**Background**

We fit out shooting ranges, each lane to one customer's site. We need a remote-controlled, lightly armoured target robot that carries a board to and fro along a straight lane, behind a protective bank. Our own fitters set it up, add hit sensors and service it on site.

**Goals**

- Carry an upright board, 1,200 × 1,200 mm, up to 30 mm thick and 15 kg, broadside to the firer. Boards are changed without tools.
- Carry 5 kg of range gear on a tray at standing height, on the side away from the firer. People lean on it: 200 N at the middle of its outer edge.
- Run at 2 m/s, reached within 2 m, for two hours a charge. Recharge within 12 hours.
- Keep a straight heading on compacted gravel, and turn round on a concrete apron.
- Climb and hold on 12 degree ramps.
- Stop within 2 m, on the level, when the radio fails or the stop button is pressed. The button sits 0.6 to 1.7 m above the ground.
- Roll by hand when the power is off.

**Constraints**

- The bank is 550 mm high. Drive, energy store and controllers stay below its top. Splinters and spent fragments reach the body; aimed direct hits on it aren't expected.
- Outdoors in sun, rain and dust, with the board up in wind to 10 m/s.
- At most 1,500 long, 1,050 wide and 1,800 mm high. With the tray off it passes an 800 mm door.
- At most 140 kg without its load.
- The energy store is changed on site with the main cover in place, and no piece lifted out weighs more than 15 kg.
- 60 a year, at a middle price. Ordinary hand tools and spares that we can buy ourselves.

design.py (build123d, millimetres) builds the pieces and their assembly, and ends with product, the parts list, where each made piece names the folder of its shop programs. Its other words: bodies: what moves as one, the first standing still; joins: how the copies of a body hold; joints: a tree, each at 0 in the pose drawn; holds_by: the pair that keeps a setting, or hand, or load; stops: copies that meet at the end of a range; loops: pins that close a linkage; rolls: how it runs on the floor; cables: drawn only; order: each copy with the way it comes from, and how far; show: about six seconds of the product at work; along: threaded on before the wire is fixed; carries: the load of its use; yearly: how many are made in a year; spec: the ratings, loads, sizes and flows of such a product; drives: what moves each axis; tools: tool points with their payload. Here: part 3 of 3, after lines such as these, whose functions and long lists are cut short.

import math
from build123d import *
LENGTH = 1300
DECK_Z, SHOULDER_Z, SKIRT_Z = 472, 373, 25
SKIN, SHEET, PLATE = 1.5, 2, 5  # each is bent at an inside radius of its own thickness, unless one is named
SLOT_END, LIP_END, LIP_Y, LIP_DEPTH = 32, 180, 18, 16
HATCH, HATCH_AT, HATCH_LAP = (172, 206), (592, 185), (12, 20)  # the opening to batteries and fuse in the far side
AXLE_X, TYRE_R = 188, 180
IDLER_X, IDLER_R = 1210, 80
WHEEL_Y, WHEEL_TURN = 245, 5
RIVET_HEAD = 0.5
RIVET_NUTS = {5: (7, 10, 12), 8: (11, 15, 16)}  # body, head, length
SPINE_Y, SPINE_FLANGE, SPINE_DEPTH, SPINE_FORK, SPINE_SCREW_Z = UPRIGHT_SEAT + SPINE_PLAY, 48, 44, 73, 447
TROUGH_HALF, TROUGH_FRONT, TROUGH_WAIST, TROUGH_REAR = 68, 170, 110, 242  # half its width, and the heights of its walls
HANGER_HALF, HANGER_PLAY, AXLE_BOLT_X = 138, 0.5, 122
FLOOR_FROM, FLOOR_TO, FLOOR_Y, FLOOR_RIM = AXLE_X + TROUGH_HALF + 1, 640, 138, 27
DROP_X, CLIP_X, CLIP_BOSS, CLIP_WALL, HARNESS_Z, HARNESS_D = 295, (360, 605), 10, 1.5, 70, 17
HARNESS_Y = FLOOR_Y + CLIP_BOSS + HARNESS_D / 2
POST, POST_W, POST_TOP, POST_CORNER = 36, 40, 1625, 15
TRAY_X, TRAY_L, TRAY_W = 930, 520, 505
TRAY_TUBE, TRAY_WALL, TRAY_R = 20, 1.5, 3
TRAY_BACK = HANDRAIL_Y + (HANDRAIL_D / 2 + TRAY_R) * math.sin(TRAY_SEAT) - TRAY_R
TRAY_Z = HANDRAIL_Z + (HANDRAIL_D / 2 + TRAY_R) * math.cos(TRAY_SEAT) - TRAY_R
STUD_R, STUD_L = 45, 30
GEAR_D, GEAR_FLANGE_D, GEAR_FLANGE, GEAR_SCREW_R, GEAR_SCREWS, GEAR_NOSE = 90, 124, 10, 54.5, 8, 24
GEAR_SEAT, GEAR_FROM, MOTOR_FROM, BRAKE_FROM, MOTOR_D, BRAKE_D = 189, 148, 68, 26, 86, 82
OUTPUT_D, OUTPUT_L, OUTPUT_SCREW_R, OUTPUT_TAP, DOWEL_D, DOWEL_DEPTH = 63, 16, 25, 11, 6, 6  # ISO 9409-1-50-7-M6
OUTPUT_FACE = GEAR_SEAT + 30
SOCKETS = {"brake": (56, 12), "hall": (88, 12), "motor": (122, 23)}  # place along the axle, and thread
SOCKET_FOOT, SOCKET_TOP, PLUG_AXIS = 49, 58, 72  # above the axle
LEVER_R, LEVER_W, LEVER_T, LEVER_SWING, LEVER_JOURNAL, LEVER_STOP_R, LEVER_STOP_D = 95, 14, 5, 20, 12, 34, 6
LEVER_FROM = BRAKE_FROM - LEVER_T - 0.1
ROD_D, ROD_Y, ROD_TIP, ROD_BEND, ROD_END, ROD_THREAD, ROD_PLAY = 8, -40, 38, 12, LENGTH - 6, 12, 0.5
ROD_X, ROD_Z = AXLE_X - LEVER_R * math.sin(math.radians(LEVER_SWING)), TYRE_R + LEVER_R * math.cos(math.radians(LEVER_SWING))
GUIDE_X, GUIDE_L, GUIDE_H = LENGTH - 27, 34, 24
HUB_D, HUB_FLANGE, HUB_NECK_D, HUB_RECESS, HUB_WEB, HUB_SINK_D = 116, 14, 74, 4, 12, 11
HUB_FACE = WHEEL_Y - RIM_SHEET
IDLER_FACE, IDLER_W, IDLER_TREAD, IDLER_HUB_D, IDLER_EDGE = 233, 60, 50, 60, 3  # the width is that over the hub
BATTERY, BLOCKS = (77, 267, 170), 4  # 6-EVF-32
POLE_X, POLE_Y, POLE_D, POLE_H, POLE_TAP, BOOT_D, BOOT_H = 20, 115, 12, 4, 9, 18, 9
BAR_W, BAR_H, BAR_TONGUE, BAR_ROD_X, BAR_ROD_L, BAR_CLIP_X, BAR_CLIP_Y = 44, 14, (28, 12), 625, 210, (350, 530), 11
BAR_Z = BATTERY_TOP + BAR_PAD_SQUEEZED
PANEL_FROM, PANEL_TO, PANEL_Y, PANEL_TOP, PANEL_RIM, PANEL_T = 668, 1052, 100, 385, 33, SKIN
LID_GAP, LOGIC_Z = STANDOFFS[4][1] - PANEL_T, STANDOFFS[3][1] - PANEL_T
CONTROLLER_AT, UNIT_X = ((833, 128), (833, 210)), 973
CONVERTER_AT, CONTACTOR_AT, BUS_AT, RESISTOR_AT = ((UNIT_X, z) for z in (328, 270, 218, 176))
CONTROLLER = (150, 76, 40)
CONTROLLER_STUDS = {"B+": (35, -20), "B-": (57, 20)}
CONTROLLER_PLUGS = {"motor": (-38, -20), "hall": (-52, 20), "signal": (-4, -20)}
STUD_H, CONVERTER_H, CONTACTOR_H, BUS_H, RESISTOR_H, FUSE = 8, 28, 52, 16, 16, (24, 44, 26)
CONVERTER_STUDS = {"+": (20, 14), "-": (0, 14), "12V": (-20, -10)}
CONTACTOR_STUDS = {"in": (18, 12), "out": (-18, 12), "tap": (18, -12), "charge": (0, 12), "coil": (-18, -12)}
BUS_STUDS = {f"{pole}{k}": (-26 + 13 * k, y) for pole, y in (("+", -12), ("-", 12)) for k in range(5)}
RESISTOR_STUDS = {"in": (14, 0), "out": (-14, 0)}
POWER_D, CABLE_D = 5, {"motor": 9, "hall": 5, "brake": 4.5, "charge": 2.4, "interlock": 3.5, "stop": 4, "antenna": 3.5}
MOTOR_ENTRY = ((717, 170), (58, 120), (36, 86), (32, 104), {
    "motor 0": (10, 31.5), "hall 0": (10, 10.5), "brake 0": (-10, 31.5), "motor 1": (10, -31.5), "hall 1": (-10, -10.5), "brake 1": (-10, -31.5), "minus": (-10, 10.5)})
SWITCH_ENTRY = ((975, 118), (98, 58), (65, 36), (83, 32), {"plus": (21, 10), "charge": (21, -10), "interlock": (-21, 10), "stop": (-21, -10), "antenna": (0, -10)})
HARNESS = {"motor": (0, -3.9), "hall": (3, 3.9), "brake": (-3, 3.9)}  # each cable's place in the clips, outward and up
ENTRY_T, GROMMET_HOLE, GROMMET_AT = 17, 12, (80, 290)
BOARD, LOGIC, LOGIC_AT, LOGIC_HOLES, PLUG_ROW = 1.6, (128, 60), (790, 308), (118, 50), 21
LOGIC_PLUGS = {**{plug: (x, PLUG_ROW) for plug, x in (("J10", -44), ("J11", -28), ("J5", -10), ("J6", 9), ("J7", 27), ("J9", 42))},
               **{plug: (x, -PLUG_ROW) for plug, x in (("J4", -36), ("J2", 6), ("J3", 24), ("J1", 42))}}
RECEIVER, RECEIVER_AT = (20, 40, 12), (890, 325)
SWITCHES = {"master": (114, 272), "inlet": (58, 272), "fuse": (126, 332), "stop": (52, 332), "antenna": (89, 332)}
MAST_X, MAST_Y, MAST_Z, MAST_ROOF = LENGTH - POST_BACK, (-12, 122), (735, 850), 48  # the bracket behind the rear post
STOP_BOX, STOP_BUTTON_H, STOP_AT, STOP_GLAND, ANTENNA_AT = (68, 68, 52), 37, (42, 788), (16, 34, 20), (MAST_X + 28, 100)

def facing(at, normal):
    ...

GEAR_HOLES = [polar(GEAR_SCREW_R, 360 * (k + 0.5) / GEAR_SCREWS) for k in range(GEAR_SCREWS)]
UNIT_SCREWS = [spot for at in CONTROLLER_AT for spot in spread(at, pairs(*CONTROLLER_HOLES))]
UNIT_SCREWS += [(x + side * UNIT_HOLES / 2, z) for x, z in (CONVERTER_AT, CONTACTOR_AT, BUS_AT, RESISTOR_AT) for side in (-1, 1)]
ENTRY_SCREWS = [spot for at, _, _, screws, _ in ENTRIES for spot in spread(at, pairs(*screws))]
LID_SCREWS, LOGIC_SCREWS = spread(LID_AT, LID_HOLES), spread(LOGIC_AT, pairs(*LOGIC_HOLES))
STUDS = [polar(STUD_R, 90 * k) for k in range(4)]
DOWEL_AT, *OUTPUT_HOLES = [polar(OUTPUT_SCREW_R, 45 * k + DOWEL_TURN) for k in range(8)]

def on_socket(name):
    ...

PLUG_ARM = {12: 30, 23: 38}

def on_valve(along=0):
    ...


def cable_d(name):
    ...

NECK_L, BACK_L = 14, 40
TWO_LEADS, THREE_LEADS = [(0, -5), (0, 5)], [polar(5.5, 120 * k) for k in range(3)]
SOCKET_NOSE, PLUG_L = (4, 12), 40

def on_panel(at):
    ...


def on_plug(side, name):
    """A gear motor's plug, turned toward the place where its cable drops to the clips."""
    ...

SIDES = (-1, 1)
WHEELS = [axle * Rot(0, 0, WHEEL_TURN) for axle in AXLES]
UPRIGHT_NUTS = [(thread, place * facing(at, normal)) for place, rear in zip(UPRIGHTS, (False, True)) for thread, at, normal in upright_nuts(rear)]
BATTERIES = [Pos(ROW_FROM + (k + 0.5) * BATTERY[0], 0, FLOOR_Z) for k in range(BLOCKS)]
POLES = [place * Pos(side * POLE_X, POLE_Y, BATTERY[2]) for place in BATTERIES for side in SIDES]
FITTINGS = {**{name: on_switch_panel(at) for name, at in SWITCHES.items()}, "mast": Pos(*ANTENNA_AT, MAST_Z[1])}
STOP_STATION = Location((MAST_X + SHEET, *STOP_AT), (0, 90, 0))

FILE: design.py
# ================================================================ wiring
def lead(d, colour, *corners, bend=3.3):
    """A cable on the frame along straight runs, with each corner rounded to so many diameters."""
    corners = [Vector(p) for p in corners]
    ways = [(b - a).normalized() for a, b in zip(corners, corners[1:])]
    through = [(corners[0], ways[0])]
    for corner, a, b in zip(corners[1:], ways, ways[1:]):
        reach = bend * d * math.tan(math.radians(a.get_angle(b)) / 2)
        if (corner - a * reach - through[-1][0]).dot(a) > 1:
            through.append((corner - a * reach, a))
        through.append((corner + b * reach, b))
    if (corners[-1] - through[-1][0]).length > 0.5:
        through.append((corners[-1], ways[-1]))
    return {"d": d, "finish": f"{colour} plastic", "through": [["frame", [round(v, 2) for v in p], [round(v, 4) for v in way]] for p, way in through]}


def at(place, x, y, z):
    return (place * Pos(x, y, z)).position


def terminal(unit_at, spot, height):
    return at(on_panel(unit_at), *spot, height)


def controller_end(k, name):
    return terminal(CONTROLLER_AT[k], {**CONTROLLER_STUDS, **CONTROLLER_PLUGS}[name], CONTROLLER[2] + STUD_H)


def bus_end(name):
    return terminal(BUS_AT, BUS_STUDS[name], BUS_H + STUD_H)


def contactor_end(name):
    return terminal(CONTACTOR_AT, CONTACTOR_STUDS[name], CONTACTOR_H + STUD_H)


def converter_end(name):
    return terminal(CONVERTER_AT, CONVERTER_STUDS[name], CONVERTER_H + STUD_H)


def resistor_end(name):
    return terminal(RESISTOR_AT, RESISTOR_STUDS[name], RESISTOR_H + STUD_H)


def board_end(plug):
    return terminal(LOGIC_AT, LOGIC_PLUGS[plug], LOGIC_Z + BOARD)


def receiver_end(side):
    return terminal(RECEIVER_AT, (0, side * RECEIVER[1] / 3), RECEIVER[2])


def across(start, end, layer):
    """Under the lid a lead stands straight out from the panel at both ends, and crosses in a layer of its own."""
    return [start, *(Vector(p.X, PANEL_Y + layer, p.Z) for p in (start, end)), end]


def inside(d, colour, start, end, layer):
    return lead(d, colour, *across(start, end, layer))


def behind(entry, name, y):
    """The corner behind the panel where a lead turns into its hole in an entry frame."""
    return terminal(entry[0], entry[-1][name], y - PANEL_Y)


def fitting_end(name, spot=(0, 0), run=30):
    return [at(FITTINGS[name], *spot, -BACK_L - out) for out in (0, run)]


def pole(k, rise=POLE_X + 1):
    return [at(POLES[k], 0, 0, POLE_H + dz) for dz in (0, rise)]


ROUND_PANEL = {"motor": (PANEL_FROM - 16, 30), "hall": (PANEL_FROM - 7, 55), "brake": (PANEL_FROM - 32, 48)}  # x beside the panel's edge, y behind it


def motor_lead(k, name, colour, end, layer):
    """From its plug over the trough's wall and along the floor's rim; the far ones go round the panel's edge to the entry."""
    side, (outward, high) = SIDES[k], HARNESS[name]
    y, z = side * (HARNESS_Y + outward), HARNESS_Z + high
    beside, back = ROUND_PANEL[name]
    turn = behind(MOTOR_ENTRY, f"{name} {k}", back)
    way = [(beside, y, z), (beside, back, turn.Z)] if side > 0 else [(turn.X, y, z)]
    outlet = at(on_plug(side, name), PLUG_ARM[SOCKETS[name][1]], 0, PLUG_AXIS)
    return lead(CABLE_D[name], colour, outlet, (DROP_X + 2 * high, y, outlet.Z), (DROP_X + 2 * high, y, z), *way, *across(turn, end, layer))


def switch_lead(name, colour, start, end, layer):
    """From the switch panel round the equipment panel's edge to the rear entry."""
    turn = behind(SWITCH_ENTRY, name, 50 + SWITCH_ENTRY[-1][name][0] / 3)
    return lead(cable_d(name), colour, *start, (PANEL_TO + 25, turn.Y, turn.Z), *across(turn, end, layer))


def post_lead(name, colour, start):
    """Down behind the rear post to its plug."""
    outlet = at(FITTINGS[name], 0, 0, SOCKET_NOSE[0] + 1 + PLUG_L)
    x = outlet.X + 15
    return lead(CABLE_D[name], colour, start, start - (0, 0, 25), (x, outlet.Y, start.Z - 100), (x, outlet.Y, outlet.Z), outlet)


FUSE_OUT, MINUS_Z = at(POLES[-1], 0, FUSE[0] - FUSE[1], FUSE[2]), BAR_Z + SHEET + CLIP_BOSS + POWER_D / 2
MINUS_FROM, MINUS_TURN = pole(0, 32), behind(MOTOR_ENTRY, "minus", BAR_CLIP_Y)

# Rails and loads
#   48 V battery rail, 40 A peak: four 12 V 32 Ah blocks in series, 40 A fuse on the last pole, master switch, contactor, bus block (6 mm2).
#   48 V drive rail, behind the contactor: 6 mm2 from the bus block to each controller, which draws 20 A at most.
#   A 56 ohm resistor across the contactor charges the controllers; the board reads that rail (J9, fused at the stud) and closes once it has settled above 35 V.
#   With the contactor in, 42 V on that rail is the low-battery limit.
#   12 V, 5 A: converter, fed by 2.5 mm2 ahead of the contactor, to the logic board (J1); 5 V from the board's regulator to the receiver (J4).
#   Each motor, 13 A rated and 32 A peak: its controller's motor plug, by 3 x 4 mm2. Its Hall sensors and thermistor: the controller's Hall plug, by six cores.
#   Speed, direction, enable and the motor's pulses: logic board (J5, J6) to each controller, five cores.
#   Stop button, 2.4 A: its contact (J3) feeds the contactor's coil and both brake coils, so it drops all three whatever the processor or a rolling motor does.
#   Each brake coil, 12 V 1 A: logic board (J10, J11), four cores with the lever's switch, which blocks driving while the brake is released by hand.
#   Contactor coil, 12 V 0.4 A: logic board (J2), four cores with the mirror contact that tells a weld. The board drops contactor and brakes when the radio fails.
#   Charging inlet, 4 A: 1 mm2 through the 5 A fuse to the master switch's battery side, and to the minus bar; its third pin (J7) blocks driving.
#   A cable of several cores is drawn as one; ring terminals with their screws, and the mating plugs under the lid, aren't drawn
CABLES = [
    *(lead(POWER_D, "black", *pole(k), *pole(k + 1)[::-1]) for k in (1, 3, 5)),
    lead(POWER_D, "red", FUSE_OUT, (FUSE_OUT.X, FUSE_OUT.Y, GROMMET_AT[1]), (PANEL_FROM - 25, *GROMMET_AT), (PANEL_TO + 25, *GROMMET_AT), *fitting_end("master", THREE_LEADS[2])[::-1]),
    lead(POWER_D, "black", *MINUS_FROM, (MINUS_FROM[1].X, BAR_CLIP_Y, MINUS_FROM[1].Z), (BAR_CLIP_X[0] - 15, BAR_CLIP_Y, MINUS_Z), (BAR_ROD_X + 25, BAR_CLIP_Y, MINUS_Z),
         *across(MINUS_TURN, bus_end("-0"), 56)),
    switch_lead("plus", "red", fitting_end("master", THREE_LEADS[0]), contactor_end("in"), 86),
    inside(POWER_D, "red", contactor_end("out"), bus_end("+3"), 78),
    inside(POWER_D, "red", bus_end("+0"), controller_end(1, "B+"), 66),
    inside(POWER_D, "red", bus_end("+1"), controller_end(0, "B+"), 72),
    inside(POWER_D, "black", bus_end("-1"), controller_end(1, "B-"), 66),
    inside(POWER_D, "black", bus_end("-2"), controller_end(0, "B-"), 66),
    inside(2.4, "red", contactor_end("charge"), resistor_end("in"), 70),
    inside(2.4, "red", resistor_end("out"), bus_end("+4"), 36),
    inside(2.4, "red", bus_end("+2"), board_end("J9"), 62),
    inside(3.6, "red", contactor_end("tap"), converter_end("+"), 74),
    inside(3.6, "black", bus_end("-3"), converter_end("-"), 82),
    inside(4, "grey", board_end("J1"), converter_end("12V"), 52),
    inside(4, "grey", board_end("J2"), contactor_end("coil"), 75),
    inside(3.5, "grey", board_end("J5"), controller_end(0, "signal"), 62),
    inside(3.5, "grey", board_end("J6"), controller_end(1, "signal"), 62),
    inside(2.4, "grey", board_end("J4"), receiver_end(-1), 30),
    lead(2.4, "red", *fitting_end("inlet", THREE_LEADS[1], 15), *fitting_end("fuse", TWO_LEADS[0], 15)[::-1]),
    lead(2.4, "red", *fitting_end("fuse", TWO_LEADS[1], 15), *fitting_end("master", THREE_LEADS[1], 15)[::-1]),
    switch_lead("charge", "black", fitting_end("inlet", THREE_LEADS[0]), bus_end("-4"), 42),
    switch_lead("interlock", "grey", fitting_end("inlet", THREE_LEADS[2]), board_end("J7"), 78),
    switch_lead("stop", "yellow", fitting_end("stop"), board_end("J3"), 84),
    switch_lead("antenna", "black", fitting_end("antenna"), receiver_end(1), 87),
    post_lead("stop", "yellow", at(STOP_STATION, STOP_BOX[0] / 2 + STOP_GLAND[2], *STOP_GLAND[:2])),
    post_lead("antenna", "black", at(FITTINGS["mast"], 0, 0, -BACK_L)),
    *(motor_lead(k, "motor", "orange", controller_end(k, "motor"), 80) for k in range(2)),
    *(motor_lead(k, "hall", "grey", controller_end(k, "hall"), 66) for k in range(2)),
    *(motor_lead(k, "brake", "black", board_end(plug), layer) for k, plug, layer in ((0, "J11", 86), (1, "J10", 36))),
]


# ================================================================ product
def copies(name, first, last=None):
    return [f"{name}-{k}" for k in range(first, (last or first) + 1)]


def of_side(name, k, count=1):
    """The copies on the near (0) or the far (1) side."""
    return copies(name, k * count + 1, (k + 1) * count)


def put(names, way=(0, 0, 1), travel=60):
    return {"put": [names] if isinstance(names, str) else list(names), "from": list(way), "travel": travel}

def made(material, finish, *names, **more):
    return {name: {"folder": name.lower().replace(" ", "_"), "material": material, "finish": finish, **more} for name in names}


def bought(name, finish, material, grams, **more):
    return {"bought": name, "finish": finish, "material": material, "grams": grams, **more}


def thread(male, d, pitch, start, end, places=(Location(),)):
    """Along z of each place in the piece."""
    return [{"male": male, "d": d, "pitch": pitch, **{word: [round(v, 3) for v in at(place, 0, 0, z)] for word, z in (("from", start), ("to", end))}} for place in places]


def socket_threads(*names):
    return [one for name in names for one in thread(True, SOCKETS[name][1], 1, SOCKET_TOP, SOCKET_FOOT, [on_socket(name)])]


GREY, ZINC = "#dcdde0 paint", "zinc steel"
STEEL, STRONG, COLD_ROLLED, ALUMINIUM = "mild steel S235", "structural steel S355", "steel DC01", "aluminium 6061-T6"
MADE = {
    **made(STEEL, GREY, "Frame rail", "Cross member", "Front outrigger", "Rear outrigger", "Front upright", "Rear upright", "Tube cap", "Outer lug", "Inner lug", "Floor", "Battery stop",
           "Battery bar", "Switch panel", "Rail bush", "Tray long rim", "Tray short rim", "Tray bracket", "Axle trough", "Rod guide", "Stop bracket"),
    **made(COLD_ROLLED, GREY, "Near skin", "Far skin", "Near step", "Far step", "Front panel", "Far front panel", "Rear panel", "Window panel", "Hatch", "Tray panel", "Equipment panel"),
    **made(STEEL, "black paint", "Spine"),
    **made(STRONG, GREY, "Outer axle plate", "Inner axle plate", "Post", "Post doubler", "Rail sleeve", "Rail spigot", "Hand rail"),
    **made(STEEL, ZINC, "Release rod", threads=[*thread(True, ROD_D, 1.25, 0, -ROD_THREAD - 1, [facing(at, way) for at, way in (((0, ROD_TIP, 0), (0, 1, 0)), ((ROD_END - ROD_X, ROD_Y, 0), (1, 0, 0)))])]),
    **made("steel C45", ZINC, "Idler axle"),
    **made(ALUMINIUM, "aluminium", "Wheel hub", threads=thread(False, 10, 1.5, HUB_FACE, HUB_FACE - HUB_FLANGE, [Pos(*spot) for spot in STUDS])),
    **made(STRONG, "#a9acb0 paint", "Rim half"),
    **made("PA12", "#26262a plastic", "Wheel cap"),
    **made("PA12", "#f4511e plastic", "Cap cross"),
    **made("ABS", "grey plastic", "Box lid"),
    **made("foam", "black rubber", "Box gasket", "Seam strip", "Battery pad", "Bar pad"),
    **made("FR4", "green plastic", "Logic board"),
}
STANDARD = {
    "Shell screw": "ISO7380 M5x12", "Rail screw": "ISO7380 M5x12", "Frame screw": "ISO7380 M8x20", "Rim screw": "ISO7380 M6x12", "Stop screw": "ISO7380 M6x12",
    "Gearbox screw": "ISO4762 M6x16", "Hub screw": "ISO4762 M6x20", "Cap screw": "ISO4762 M5x10", "Fuse screw": "ISO4762 M5x10", "Board screw": "ISO7045 M3x6",
    "Unit screw": "ISO4762 M4x10", "Stop box screw": "ISO4762 M4x10", "Entry screw": "ISO4762 M4x25",
    "Plate bolt": "ISO4017 M10x65", "Battery rod": f"ROD M8x{BAR_ROD_L}", "Wheel stud": f"ROD M10x{STUD_L}",
    "Lock nut": "ISO7040 M10", "Idler nut": "ISO7040 M16", "Rim nut": "ISO7040 M6", "Battery nut": "ISO7040 M8", "Rod nut": "ISO7040 M8", "Wheel nut": "DIN1587 M10",
    "Washer": "ISO7089 M10", "Wheel washer": "ISO7089 M10", "Clip stud": "STUD M4x10", "Board standoff": "STANDOFF M3x10", "Lid standoff": "STANDOFF M4x4",
    "Clinch nut M4": "CLINCH M4", "Entry nut": "CLINCH M4", "Bracket nut": "CLINCH M4", "Clinch nut M5": "CLINCH M5", "Hatch nut": "CLINCH M5", "Clinch nut M6": "CLINCH M6",
}
GEAR_MOTOR = "planetary wheel gear motor 28:1, flange size 090, IP65: brushless 48 V 500 W 1.6 N m with Hall sensors and thermistor; spring brake 2 N m, 12 V 12 W, with hand release"
STOP_STATION_NAME = "latching emergency stop station, 6 A, IP66"
IDLER_BEARING = "sealed deep-groove ball bearing 6204-2RS, 20 x 47 x 14, comes in the idler wheel"
NECK, CLIP_THREAD = thread(True, 22, 1, 0, -NECK_L), thread(False, 4, 0.7, 0, CLIP_BOSS - CLIP_WALL)
UNITS = {
    "Gearbox": bought(GEAR_MOTOR, "blackened steel", "steel", 2200, threads=thread(False, 6, 1, GEAR_SEAT, GEAR_SEAT - GEAR_FLANGE, [Pos(*spot) for spot in GEAR_HOLES])),
    "Output flange": bought(GEAR_MOTOR, "steel", "steel", 480, threads=thread(False, 6, 1, OUTPUT_FACE, OUTPUT_FACE - OUTPUT_TAP, [Pos(*spot) for spot in OUTPUT_HOLES])),
    "Motor": bought(GEAR_MOTOR, "black paint", "aluminium", 2300, threads=socket_threads("hall", "motor")),
    "Brake body": bought(GEAR_MOTOR, "dark grey paint", "steel", 850, threads=socket_threads("brake")),
    "Brake lever": bought(GEAR_MOTOR, ZINC, "steel", 70),
    "Hub dowel": bought("diamond locating pin, hardened and ground: shank 4 p6 x 8, head 6 f7 x 5.5", "steel", "steel", 2),
    "Power plug": bought("angled plug M23, keyed, 30 A, IP67", "nickel", "zinc", 90, threads=thread(False, 23, 1, SOCKET_FOOT + 1, SOCKET_TOP)),
    "Signal plug": bought("angled plug M12, keyed, IP67", "black plastic", "PA6", 20, threads=thread(False, 12, 1, SOCKET_FOOT + 1, SOCKET_TOP)),
    "Release knob": bought("pull knob 32 x 54, M8", "red plastic", "PA6", 20, threads=thread(False, ROD_D, 1.25, -ROD_THREAD, 0)),
    "Idler bearing race": bought(IDLER_BEARING, "steel", "steel", 35),
    "Idler bearing ring": bought(IDLER_BEARING, "blackened steel", "steel", 75),
    "Idler wheel": bought("nylon wheel 160 x 50, hub 60 long, bore 20, with two sealed ball bearings and their spacer, rated for 2 m/s", "#dcd8c6 plastic", "PA6", 1040),
    "Idler spacer": bought("spacer tube 26 x 20.5 x 32, comes in the idler wheel", ZINC, "steel", 50),
    "Idler washer": bought("washer DIN 1440 16 x 28 x 3", ZINC, "steel", 10),
    "Post washer": bought("large washer ISO 7093 8.4 x 24 x 2", ZINC, "steel", 6),
    "Rail elbow": bought("weld elbow 25 x 2.5, R 45", GREY, STRONG, 98),
    "Hatch screw": bought("knurled thumb screw DIN 464 M5 x 10", ZINC, "steel", 16, threads=thread(True, 5, 0.8, 0, -10)),
    "Lid screw": bought("flanged button head screw ISO 7380-2 M4 x 12", ZINC, "steel", 2, threads=thread(True, 4, 0.7, 0, -12)),
    "Tyre": bought("tyre 3.00-8 with inner tube", "#33322f rubber", "rubber NR", 1900),
    "Valve": bought("bent inner tube valve with cap", "nickel", "brass", 8),
    "Rivet nut M5": bought("rivet nut M5, thin head", ZINC, "steel", 2, threads=thread(False, 5, 0.8, RIVET_HEAD, -RIVET_NUTS[5][2])),
    "Rivet nut M8": bought("rivet nut M8, thin head", ZINC, "steel", 6, threads=thread(False, 8, 1.25, RIVET_HEAD, -RIVET_NUTS[8][2])),
    "Battery": bought("sealed lead traction battery 12 V 32 Ah at the 3 hour rate, 267 x 77 x 170", "black plastic", "ABS", 9600,
                      threads=thread(False, 5, 0.8, POLE_H, POLE_H - POLE_TAP, [Pos(side * POLE_X, POLE_Y, BATTERY[2]) for side in SIDES])),
    "Pole boot": bought("terminal boot 18 x 9", "black rubber", "rubber EPDM", 2),
    "Fuse holder": bought("battery terminal fuse 58 V 40 A, in a closed holder", "red plastic", "PA6", 60),
    "Motor controller": bought("brushless motor controller 48 V 35 A with Hall and thermistor inputs", "aluminium", "aluminium", 450),
    "Converter": bought("DC-DC converter 48 V to 12 V 5 A, fused input", "aluminium", "aluminium", 150),
    "Contactor": bought("DC contactor 48 V 50 A with mirror contact, coil 12 V 5 W", "black plastic", "PA6", 260),
    "Precharge resistor": bought("aluminium-clad resistor 56 ohm 50 W", "aluminium", "aluminium", 60),
    "Bus block": bought("two-pole distribution bar 48 V 100 A", "black plastic", "PA6", 110),
    "Receiver": bought("radio receiver 2.4 GHz 5 V", "black plastic", "ABS", 15),
    "Stop box": bought(STOP_STATION_NAME, "yellow plastic", "PC", 110),
    "Stop button": bought(STOP_STATION_NAME, "red plastic", "PA6", 50),
    "Master switch": bought("battery master switch 22 mm, 48 V 50 A, IP67 with potted leads", "red plastic", "PA6", 70, threads=NECK),
    "Charge inlet": bought("three-pin charging socket 22 mm, 10 A, IP67 with potted leads", "black plastic", "PA6", 25, threads=NECK),
    "Charge fuse": bought("panel fuse holder 22 mm with fuse 58 V 5 A, IP67 with potted leads", "black plastic", "PA6", 20, threads=NECK),
    "Panel socket": bought("panel socket M12 for a 22 mm hole, IP67 with potted lead; one two-pin, one coaxial", "nickel", "brass", 25, threads=[*NECK, *thread(True, 12, 1, *SOCKET_NOSE[::-1])]),
    "Panel plug": bought("straight plug M12, keyed, IP67; one two-pin, one coaxial", "black plastic", "PA6", 15, threads=thread(False, 12, 1, SOCKET_NOSE[0] + 1 - SOCKET_NOSE[1], 0)),
    "Antenna": bought("panel antenna 2.4 GHz, 22 mm, IP67", "black plastic", "ABS", 40, threads=NECK),
    "Panel nut": bought("panel nut M22 x 1", "nickel", "brass", 5, threads=thread(False, 22, 1, 0, 4)),
    "Front cable entry": bought("split cable entry frame 120 x 58 with seven inserts and gasket, IP66", "black plastic", "PA6", 95),
    "Rear cable entry": bought("split cable entry frame 98 x 58 with five inserts and gasket, IP66", "black plastic", "PA6", 80),
    "Grommet": bought("split grommet 5 x 12", "black rubber", "rubber EPDM", 1),
    "Harness clip": bought("stud-mount cable clip 17 mm, M4", "black plastic", "PA6", 2, threads=CLIP_THREAD),
    "Lead clip": bought("stud-mount cable clip 5 mm, M4", "black plastic", "PA6", 1, threads=CLIP_THREAD),
}
NEAR_FAR = ("Near", "Far")
HUB = {"Output flange": 1, "Hub dowel": 1, "Wheel hub": 1, "Hub screw": len(OUTPUT_HOLES), "Wheel stud": 4, "Rim half": 2, "Tyre": 1, "Valve": 1, "Rim screw": 6, "Rim nut": 6,
       "Wheel washer": 4, "Wheel nut": 4, "Wheel cap": 1, "Cap screw": 1, "Cap cross": 1}
FRONT_PANELS, REAR_PANELS = ("Front panel-1", "Far front panel-1"), ("Rear panel-1", "Window panel-1")
UPRIGHT_NAMES = ("Front upright-1", "Rear upright-1")
FAR, NEAR, AFT, FORE, BELOW = (0, 1, 0), (0, -1, 0), (1, 0, 0), (-1, 0, 0), (0, 0, -1)
CLINCHED = {  # the copies that are pressed into each sheet, by the side that they come from
    "Spine-1": {BELOW: copies("Clinch nut M5", 1, 6)},
    "Floor-1": {BELOW: copies("Clinch nut M6", 1, 2), FAR: copies("Clip stud", 1, 2), NEAR: copies("Clip stud", 3, 4)},
    "Equipment panel-1": {NEAR: [*copies("Clinch nut M4", 1, len(UNIT_SCREWS)), *copies("Board standoff", 1, 4), *copies("Lid standoff", 1, len(LID_SCREWS))], FAR: copies("Entry nut", 1, len(ENTRY_SCREWS))},
    "Battery bar-1": {BELOW: copies("Clip stud", 5, 6)},
    "Stop bracket-1": {FORE: copies("Bracket nut", 1, 2)},
    "Far skin-1": {NEAR: copies("Hatch nut", 1, 4)},
}


def clinch_steps(sheet):
    return [put(sheet), *(put(names, way, 20) for way, names in CLINCHED.get(sheet, {}).items())]


def upright_steps(thread, name):
    """One step for each way that the rivet nuts of this size, or their screws, face."""
    ways = [tuple(round(v) for v in Plane(place).z_dir) for size, place in UPRIGHT_NUTS if size == thread]
    return [put([f"{name}-{k + 1}" for k, w in enumerate(ways) if w == way], way, 25) for way in dict.fromkeys(ways)]


def side_joins(k):
    n, skin, step = k + 1, f"{NEAR_FAR[k]} skin-1", f"{NEAR_FAR[k]} step-1"
    welds = [*((f"Frame rail-{n}", other) for other in (*copies("Cross member", 1, 4), f"Front outrigger-{n}", f"Rear outrigger-{n}", f"Outer lug-{n}", f"Inner lug-{n}", "Floor-1")),
             (f"Front outrigger-{n}", f"Tube cap-{n}"), (f"Rear outrigger-{n}", f"Tube cap-{n + 2}"), (UPRIGHT_NAMES[k], f"Tube cap-{n + 4}"), (UPRIGHT_NAMES[k], f"Cross member-{3 * k + 1}"),
             (f"Outer axle plate-{n}", "Axle trough-1"), (f"Inner axle plate-{n}", "Axle trough-1"), (skin, step), (skin, FRONT_PANELS[k]), (skin, REAR_PANELS[k]),
             *((f"Frame rail-{n}", bush) for bush in of_side("Rail bush", k, 2)), (f"Post-{n}", f"Post doubler-{n}"), (f"Post-{n}", f"Rail sleeve-{n}"),
             (f"Rail spigot-{n}", f"Rail elbow-{n}"), (f"Rail elbow-{n}", "Hand rail-1"), (f"Tray bracket-{n}", "Hand rail-1"), (f"Tray bracket-{n}", "Tray long rim-1"),
             (f"Tray bracket-{n}", "Tray panel-1"), (f"Tray long rim-{n}", "Tray panel-1"), (f"Tray short rim-{n}", "Tray panel-1"),
             *((f"Tray short rim-{n}", rim) for rim in copies("Tray long rim", 1, 2))]
    presses = [(f"Hub dowel-{n}", f"Wheel hub-{n}"), *((ring, f"Idler wheel-{n}") for ring in of_side("Idler bearing ring", k, 2))]
    presses += [(f"Tyre-{n}", half) for half in of_side("Rim half", k, 2)]
    glues = [(f"Valve-{n}", f"Tyre-{n}"), (f"Seam strip-{n}", UPRIGHT_NAMES[k]), (f"Battery pad-{n}", "Axle trough-1")]
    return [*([*pair, "weld"] for pair in welds), *([*pair, "press"] for pair in presses), *([*pair, "glue"] for pair in glues),
            [f"Cap cross-{n}", f"Wheel cap-{n}", "snap"], [f"Grommet-{n}", "Equipment panel-1", "snap"]]


def drive_steps(k):
    """Lowers a gear motor into the trough, slides its pilot into the axle plate, and fits the hub, whose dowel is pressed in on the bench with its lands across the radius."""
    n, out, inward = k + 1, (0, SIDES[k], 0), (0, -SIDES[k], 0)
    unit = [f"{name}-{n}" for name in ("Gearbox", "Output flange", "Motor", "Brake body", "Brake lever")]
    return [
        {"put": unit, "path": [[0, -SIDES[k] * (OUTPUT_FACE - GEAR_SEAT + 2), 0], [0, 0, 200]]}, put(of_side("Gearbox screw", k, GEAR_SCREWS), out),
        {"group": f"hub {n}", "steps": [put(f"Wheel hub-{n}"), put(f"Hub dowel-{n}", inward), put(of_side("Wheel stud", k, 4), out)]}, put(f"@hub {n}", out), put(of_side("Hub screw", k, len(OUTPUT_HOLES)), out),
    ]


def wheel_steps(k):
    n, out, inward = k + 1, (0, SIDES[k], 0), (0, -SIDES[k], 0)
    halves, races, rings, nuts = (of_side(name, k, 2) for name in ("Rim half", "Idler bearing race", "Idler bearing ring", "Idler nut"))
    return [
        {"group": f"wheel {n}", "steps": [put(halves[0]), put(f"Tyre-{n}", out, 90), put(halves[1], out), put(of_side("Rim screw", k, 6), out), put(of_side("Rim nut", k, 6), inward),
                                          put(f"Valve-{n}", tuple(Plane(WHEELS[k] * on_valve()).z_dir), 20)]},
        put(f"@wheel {n}", out, 100), put(of_side("Wheel washer", k, 4), out), put(of_side("Wheel nut", k, 4), out),
        put(f"Wheel cap-{n}", out), put(f"Cap screw-{n}", out), put(f"Cap cross-{n}", out),
        put(f"Idler axle-{n}", out, 100), put(nuts[0], inward, 28),
        {"group": f"idler {n}", "steps": [put(f"Idler wheel-{n}"), put([races[0], rings[0]], inward), put(f"Idler spacer-{n}", out), put([races[1], rings[1]], out)]},  # comes so from its maker
        put(f"@idler {n}", out, 110), put(f"Idler washer-{n}", out), put(nuts[1], out),
    ]


def shell_steps(k):
    out, name, screws = (0, SIDES[k], 0), NEAR_FAR[k], of_side("Shell screw", k, 13)
    return [
        {"group": f"{name} shell", "steps": [*clinch_steps(f"{name} skin-1"), put(f"{name} step-1", out), put(FRONT_PANELS[k], FORE), put(REAR_PANELS[k], AFT)]},
        {"put": [f"@{name} shell"], "path": [[0, 0, LIP_DEPTH + 2], [0, SIDES[k] * 330, 0]]},
        put(screws[:5]), put(screws[5:9], out), put(screws[9:11], FORE), put(screws[11:], AFT),
    ]


def bolt_steps(k):
    out, inward = (0, SIDES[k], 0), (0, -SIDES[k], 0)
    return [put(of_side("Washer", k, 2), out), put(of_side("Plate bolt", k, 2), out, 80), put(of_side("Lock nut", k, 2), inward, 25)]


def battery_steps():
    """Each block comes in through the hatch, over the floor's rim, and slides forward."""
    gate, over_rim = HATCH_AT[0] - (HATCH[0] - BATTERY[0]) / 2 + 4, [[0, 0, FLOOR_RIM + 1], [0, 400, 0]]
    return [
        put(copies("Battery pad", 1, 2), AFT), put("Battery rod-1", travel=20),
        *({"put": [f"Battery-{k + 1}"], "path": [[gate - place.position.X, 0, 0], *over_rim]} for k, place in enumerate(BATTERIES)),
        {"group": "battery stop", "steps": [put("Battery stop-1"), put("Battery pad-3", FORE)]},
        {"put": ["@battery stop"], "path": [[4, 0, 0], *over_rim]}, {"put": copies("Stop screw", 1, 2), "path": [[0, 0, 20], *over_rim]},
        {"group": "bar", "steps": [*clinch_steps("Battery bar-1"), put("Bar pad-1", BELOW), put(copies("Lead clip", 1, 2))]},
        {"put": ["@bar"], "turn": {"at": [AXLE_X + TROUGH_HALF, 0, BAR_Z + SHEET], "axis": [0, 1, 0], "angle": -4}, "path": [[BAR_TONGUE[1] + 2, 0, 0], [0, 0, 140], [0, 400, 0]]},
        put("Battery nut-1", travel=20), put([*copies("Pole boot", 1, len(POLES) - 1), "Fuse holder-1"], travel=20), put("Fuse screw-1"),
    ]


ORDER = [
    {"put": ["Frame rail-1"]}, put(copies("Cross member", 1, 4), FAR), put("Frame rail-2", FAR), put(copies("Rail bush", 1, 2), NEAR), put(copies("Rail bush", 3, 4), FAR),
    *(step for k, side in enumerate(SIDES) for step in (
        put([f"Front outrigger-{k + 1}", f"Rear outrigger-{k + 1}", f"Outer lug-{k + 1}"], (0, side, 0)), put([f"Tube cap-{k + 1}", f"Tube cap-{k + 3}"], (0, side, 0)), put(f"Inner lug-{k + 1}"))),
    put(UPRIGHT_NAMES), put(copies("Tube cap", 5, 6)), put("Rod guide-1", NEAR),
    {"group": "floor", "steps": clinch_steps("Floor-1")}, put("@floor"), {"group": "panel", "steps": clinch_steps("Equipment panel-1")}, put("@panel"),
    *upright_steps(5, "Rivet nut M5"), *upright_steps(8, "Rivet nut M8"), put("Rivet nut M8-11"), put("Seam strip-1", FORE), put("Seam strip-2", AFT),
    {"group": "cradle", "steps": [put("Axle trough-1"), put("Outer axle plate-1", NEAR), put("Outer axle plate-2", FAR), put(copies("Inner axle plate", 1, 2), BELOW)]},
    {"put": ["@cradle"], "path": [[TROUGH_HALF - HANGER_HALF - 2, 0, 0], [0, 0, 200]]}, *bolt_steps(0), *bolt_steps(1),
    *drive_steps(0), *drive_steps(1), put("Release rod-1", NEAR, 250), put("Rod nut-1", FAR, 20), put([*copies("Power plug", 1, 2), *copies("Signal plug", 1, 4)], travel=12),
    {"group": "spine", "steps": clinch_steps("Spine-1")}, put("@spine"), put(["Frame screw-3", "Frame screw-8"], NEAR), put(["Frame screw-4", "Frame screw-7"], FAR),
    {"group": "front post", "steps": [put("Post-1"), put("Rail sleeve-1", NEAR), put("Post doubler-1", AFT)]},
    {"group": "bracket", "steps": clinch_steps("Stop bracket-1")},
    {"group": "rear post", "steps": [put("Post-2"), put("Rail sleeve-2", NEAR), put("Post doubler-2", FORE), put("@bracket", AFT)]},
    put("@front post", travel=380), put("@rear post", travel=380),
    put(copies("Post washer", 1, 2), AFT), put(copies("Post washer", 3, 4), FORE), put(copies("Frame screw", 1, 2), AFT), put(copies("Frame screw", 5, 6), FORE),
    put(["Stop box-1", "Stop button-1"], AFT), put(copies("Stop box screw", 1, 2), AFT), put("Antenna-1"), put("Panel nut-6", BELOW, 45),
    *wheel_steps(0), *wheel_steps(1),
    put([*copies("Motor controller", 1, 2), "Converter-1", "Contactor-1", "Bus block-1", "Precharge resistor-1", "Logic board-1", "Receiver-1"], FAR, 150),
    put([*copies("Unit screw", 1, len(UNIT_SCREWS)), *copies("Board screw", 1, 4)], FAR, 200),
    put(["Front cable entry-1", "Rear cable entry-1"], NEAR, 40), put(copies("Entry screw", 1, len(ENTRY_SCREWS)), NEAR, 40), put(copies("Grommet", 1, 2), FORE, 15),
    put("Box gasket-1", FAR, 100), put("Box lid-1", FAR, 100), put(copies("Lid screw", 1, len(LID_SCREWS)), FAR, 120), put(copies("Harness clip", 1, 2), NEAR), put(copies("Harness clip", 3, 4), FAR),
    put("Switch panel-1", FAR), put(copies("Frame screw", 9, 10), FAR, 25),
    put(["Master switch-1", "Charge inlet-1", "Charge fuse-1", *copies("Panel socket", 1, 2)], AFT), put(copies("Panel nut", 1, len(SWITCHES)), FORE, 45),
    *battery_steps(), *shell_steps(0), *shell_steps(1), put("Hatch-1", FAR), put(copies("Hatch screw", 1, 4), FAR), put(["Release knob-1", *copies("Panel plug", 1, 2)], AFT),
    {"group": "tray", "steps": [put("Tray long rim-1"), put("Tray short rim-1", FORE), put("Tray short rim-2", AFT), put("Tray long rim-2", NEAR), put("Tray panel-1"), put(copies("Tray bracket", 1, 2), BELOW)]},
    {"group": "rail", "steps": [put("Hand rail-1"), put("Rail elbow-1", FORE), put("Rail elbow-2", AFT), put(copies("Rail spigot", 1, 2), FAR), put("@tray", NEAR)]},
    put("@rail", NEAR), put(copies("Rail screw", 1, 2), BELOW),
]
DRIVE_JOINTS, IDLER_JOINTS, LEVER_JOINTS = ("near drive", "far drive"), ("near idler", "far idler"), ("near release", "far release")
LEVER_EYES = [[ROD_X, side * (LEVER_FROM + LEVER_T / 2), ROD_Z] for side in SIDES]

product = {
    "name": "Mobile shooting target carrier",
    "yearly": 60,
    "pieces": {**MADE, **{name: {"bought": size, **({"finish": ZINC} if "screw" in name else {})} for name, size in STANDARD.items()}, **UNITS},
    "bodies": {
        "frame": ["Frame rail-1"],
        **{f"{joint} wheel": [copy for name, count in HUB.items() for copy in of_side(name, k, count)] for k, joint in enumerate(DRIVE_JOINTS)},
        **{f"{joint} wheel": [f"Idler wheel-{k + 1}", *of_side("Idler bearing ring", k, 2)] for k, joint in enumerate(IDLER_JOINTS)},
        **{f"{joint} lever": [f"Brake lever-{k + 1}"] for k, joint in enumerate(LEVER_JOINTS)},
        "release rod": ["Release rod-1", "Rod nut-1", "Release knob-1"],
    },
    # Frame, cradle, posts and tray are MAG welded, floor and panels in stitches; the shell's seams and the rail's elbows are TIG welded and dressed.
    # Rivet nuts are drawn without the bulge that setting gives them, and the receiver without its adhesive pad
    # Locking compound holds and seals the machine screws and rods that have no lock nut, but for those of hatch, lid and battery stop; it isn't drawn or listed
    "joins": [
        *side_joins(0), *side_joins(1),
        *([*pair, "weld"] for pair in (("Equipment panel-1", "Frame rail-2"), ("Rod guide-1", "Rear upright-1"), ("Stop bracket-1", "Post-2"), ("Tray long rim-1", "Hand rail-1"))),
        *([*pair, "glue"] for pair in (("Receiver-1", "Equipment panel-1"), ("Battery pad-3", "Battery stop-1"), ("Bar pad-1", "Battery bar-1"))),
        *([f"Rivet nut M5-{k + 1}", UPRIGHT_NAMES[k >= 4], "crimp"] for k in range(8)),
        *([f"Rivet nut M8-{k + 1}", "Floor-1" if k >= 10 else UPRIGHT_NAMES[k >= 4], "crimp"] for k in range(11)),
        *([name, sheet, "press"] for sheet, ways in CLINCHED.items() for names in ways.values() for name in names),
        *([f"Pole boot-{k + 1}", f"Battery-{k // 2 + 1}", "press"] for k in range(len(POLES) - 1)),
    ],
    "joints": [
        *({"name": joint, "type": "hinge", "on": "frame", "moves": f"{joint} wheel", "at": [AXLE_X, side * WHEEL_Y, TYRE_R], "axis": [0, 1, 0]} for joint, side in zip(DRIVE_JOINTS, SIDES)),
        *({"name": joint, "type": "hinge", "on": "frame", "moves": f"{joint} wheel", "at": [IDLER_X, side * (IDLER_FACE - IDLER_W / 2), IDLER_R], "axis": [0, 1, 0]} for joint, side in zip(IDLER_JOINTS, SIDES)),
        {"name": LEVER_JOINTS[0], "type": "hinge", "on": "frame", "moves": f"{LEVER_JOINTS[0]} lever", "at": [AXLE_X, LEVER_EYES[0][1], TYRE_R], "axis": [0, 1, 0],
         "range": [0, 2 * LEVER_SWING], "holds_by": ["Brake lever-1", "Brake body-1"]},
        {"name": LEVER_JOINTS[1], "type": "hinge", "on": "frame", "moves": f"{LEVER_JOINTS[1]} lever", "at": [AXLE_X, LEVER_EYES[1][1], TYRE_R], "axis": [0, 1, 0]},
        {"name": "rod eye", "type": "hinge", "on": f"{LEVER_JOINTS[0]} lever", "moves": "release rod", "at": LEVER_EYES[0], "axis": [0, 1, 0]},
    ],
    "loops": [
        {"between": [f"{LEVER_JOINTS[1]} lever", "release rod"], "at": LEVER_EYES[1], "axis": [0, 1, 0]},
        {"between": ["release rod", "frame"], "type": "slot", "along": [1, 0, 0], "at": [GUIDE_X + SHEET / 2, ROD_Y, ROD_Z], "axis": [0, 1, 0]},
    ],
    "stops": [{"joint": LEVER_JOINTS[0], "at": end, "between": ["Brake lever-1", "Brake body-1"]} for end in (0, 2 * LEVER_SWING)],
    # 1.6 N m (4 at peak) through 28:1 at 94%; 3000 rpm is 2 m/s. Skidding the idlers round takes 56 N m a wheel, laden on concrete.
    "drives": [{"joint": joint, "by": [f"Motor-{k + 1}", f"Output flange-{k + 1}"], "rated": 42, "peak": 105, "speed": 640, "brake": True} for k, joint in enumerate(DRIVE_JOINTS)],
    "rolls": {"along": [1, 0, 0], "wheels": [*([joint, f"Tyre-{k + 1}"] for k, joint in enumerate(DRIVE_JOINTS)), *([joint, f"Idler wheel-{k + 1}"] for k, joint in enumerate(IDLER_JOINTS))]},
    "tools": [{"on": "Spine-1", "at": [LENGTH / 2, 0, DECK_Z - SKIN - SPINE_DEPTH + SHEET], "payload_kg": 15}, {"on": "Tray panel-1", "at": [TRAY_X, -TRAY_BACK - TRAY_W / 2, TRAY_Z + TRAY_R + SKIN], "payload_kg": 5}],
    "carries": [{"on": ["Spine-1"], "newtons": 150}, {"on": ["Tray panel-1"], "newtons": 50}],
    "cables": CABLES,
    "order": ORDER,
    "show": [{"move": {"roll": 900}, "seconds": 1.8}, {"move": {"roll": -900}, "seconds": 2.6}, {"move": {"roll": 0}, "seconds": 1.8}],
    "spec": {"size": [MAST_X + SHEET + STOP_BOX[2] + STOP_BUTTON_H, None, POST_TOP], "grams": 112000, "volts": 48, "watts": 500, "run_hours": 2},
}
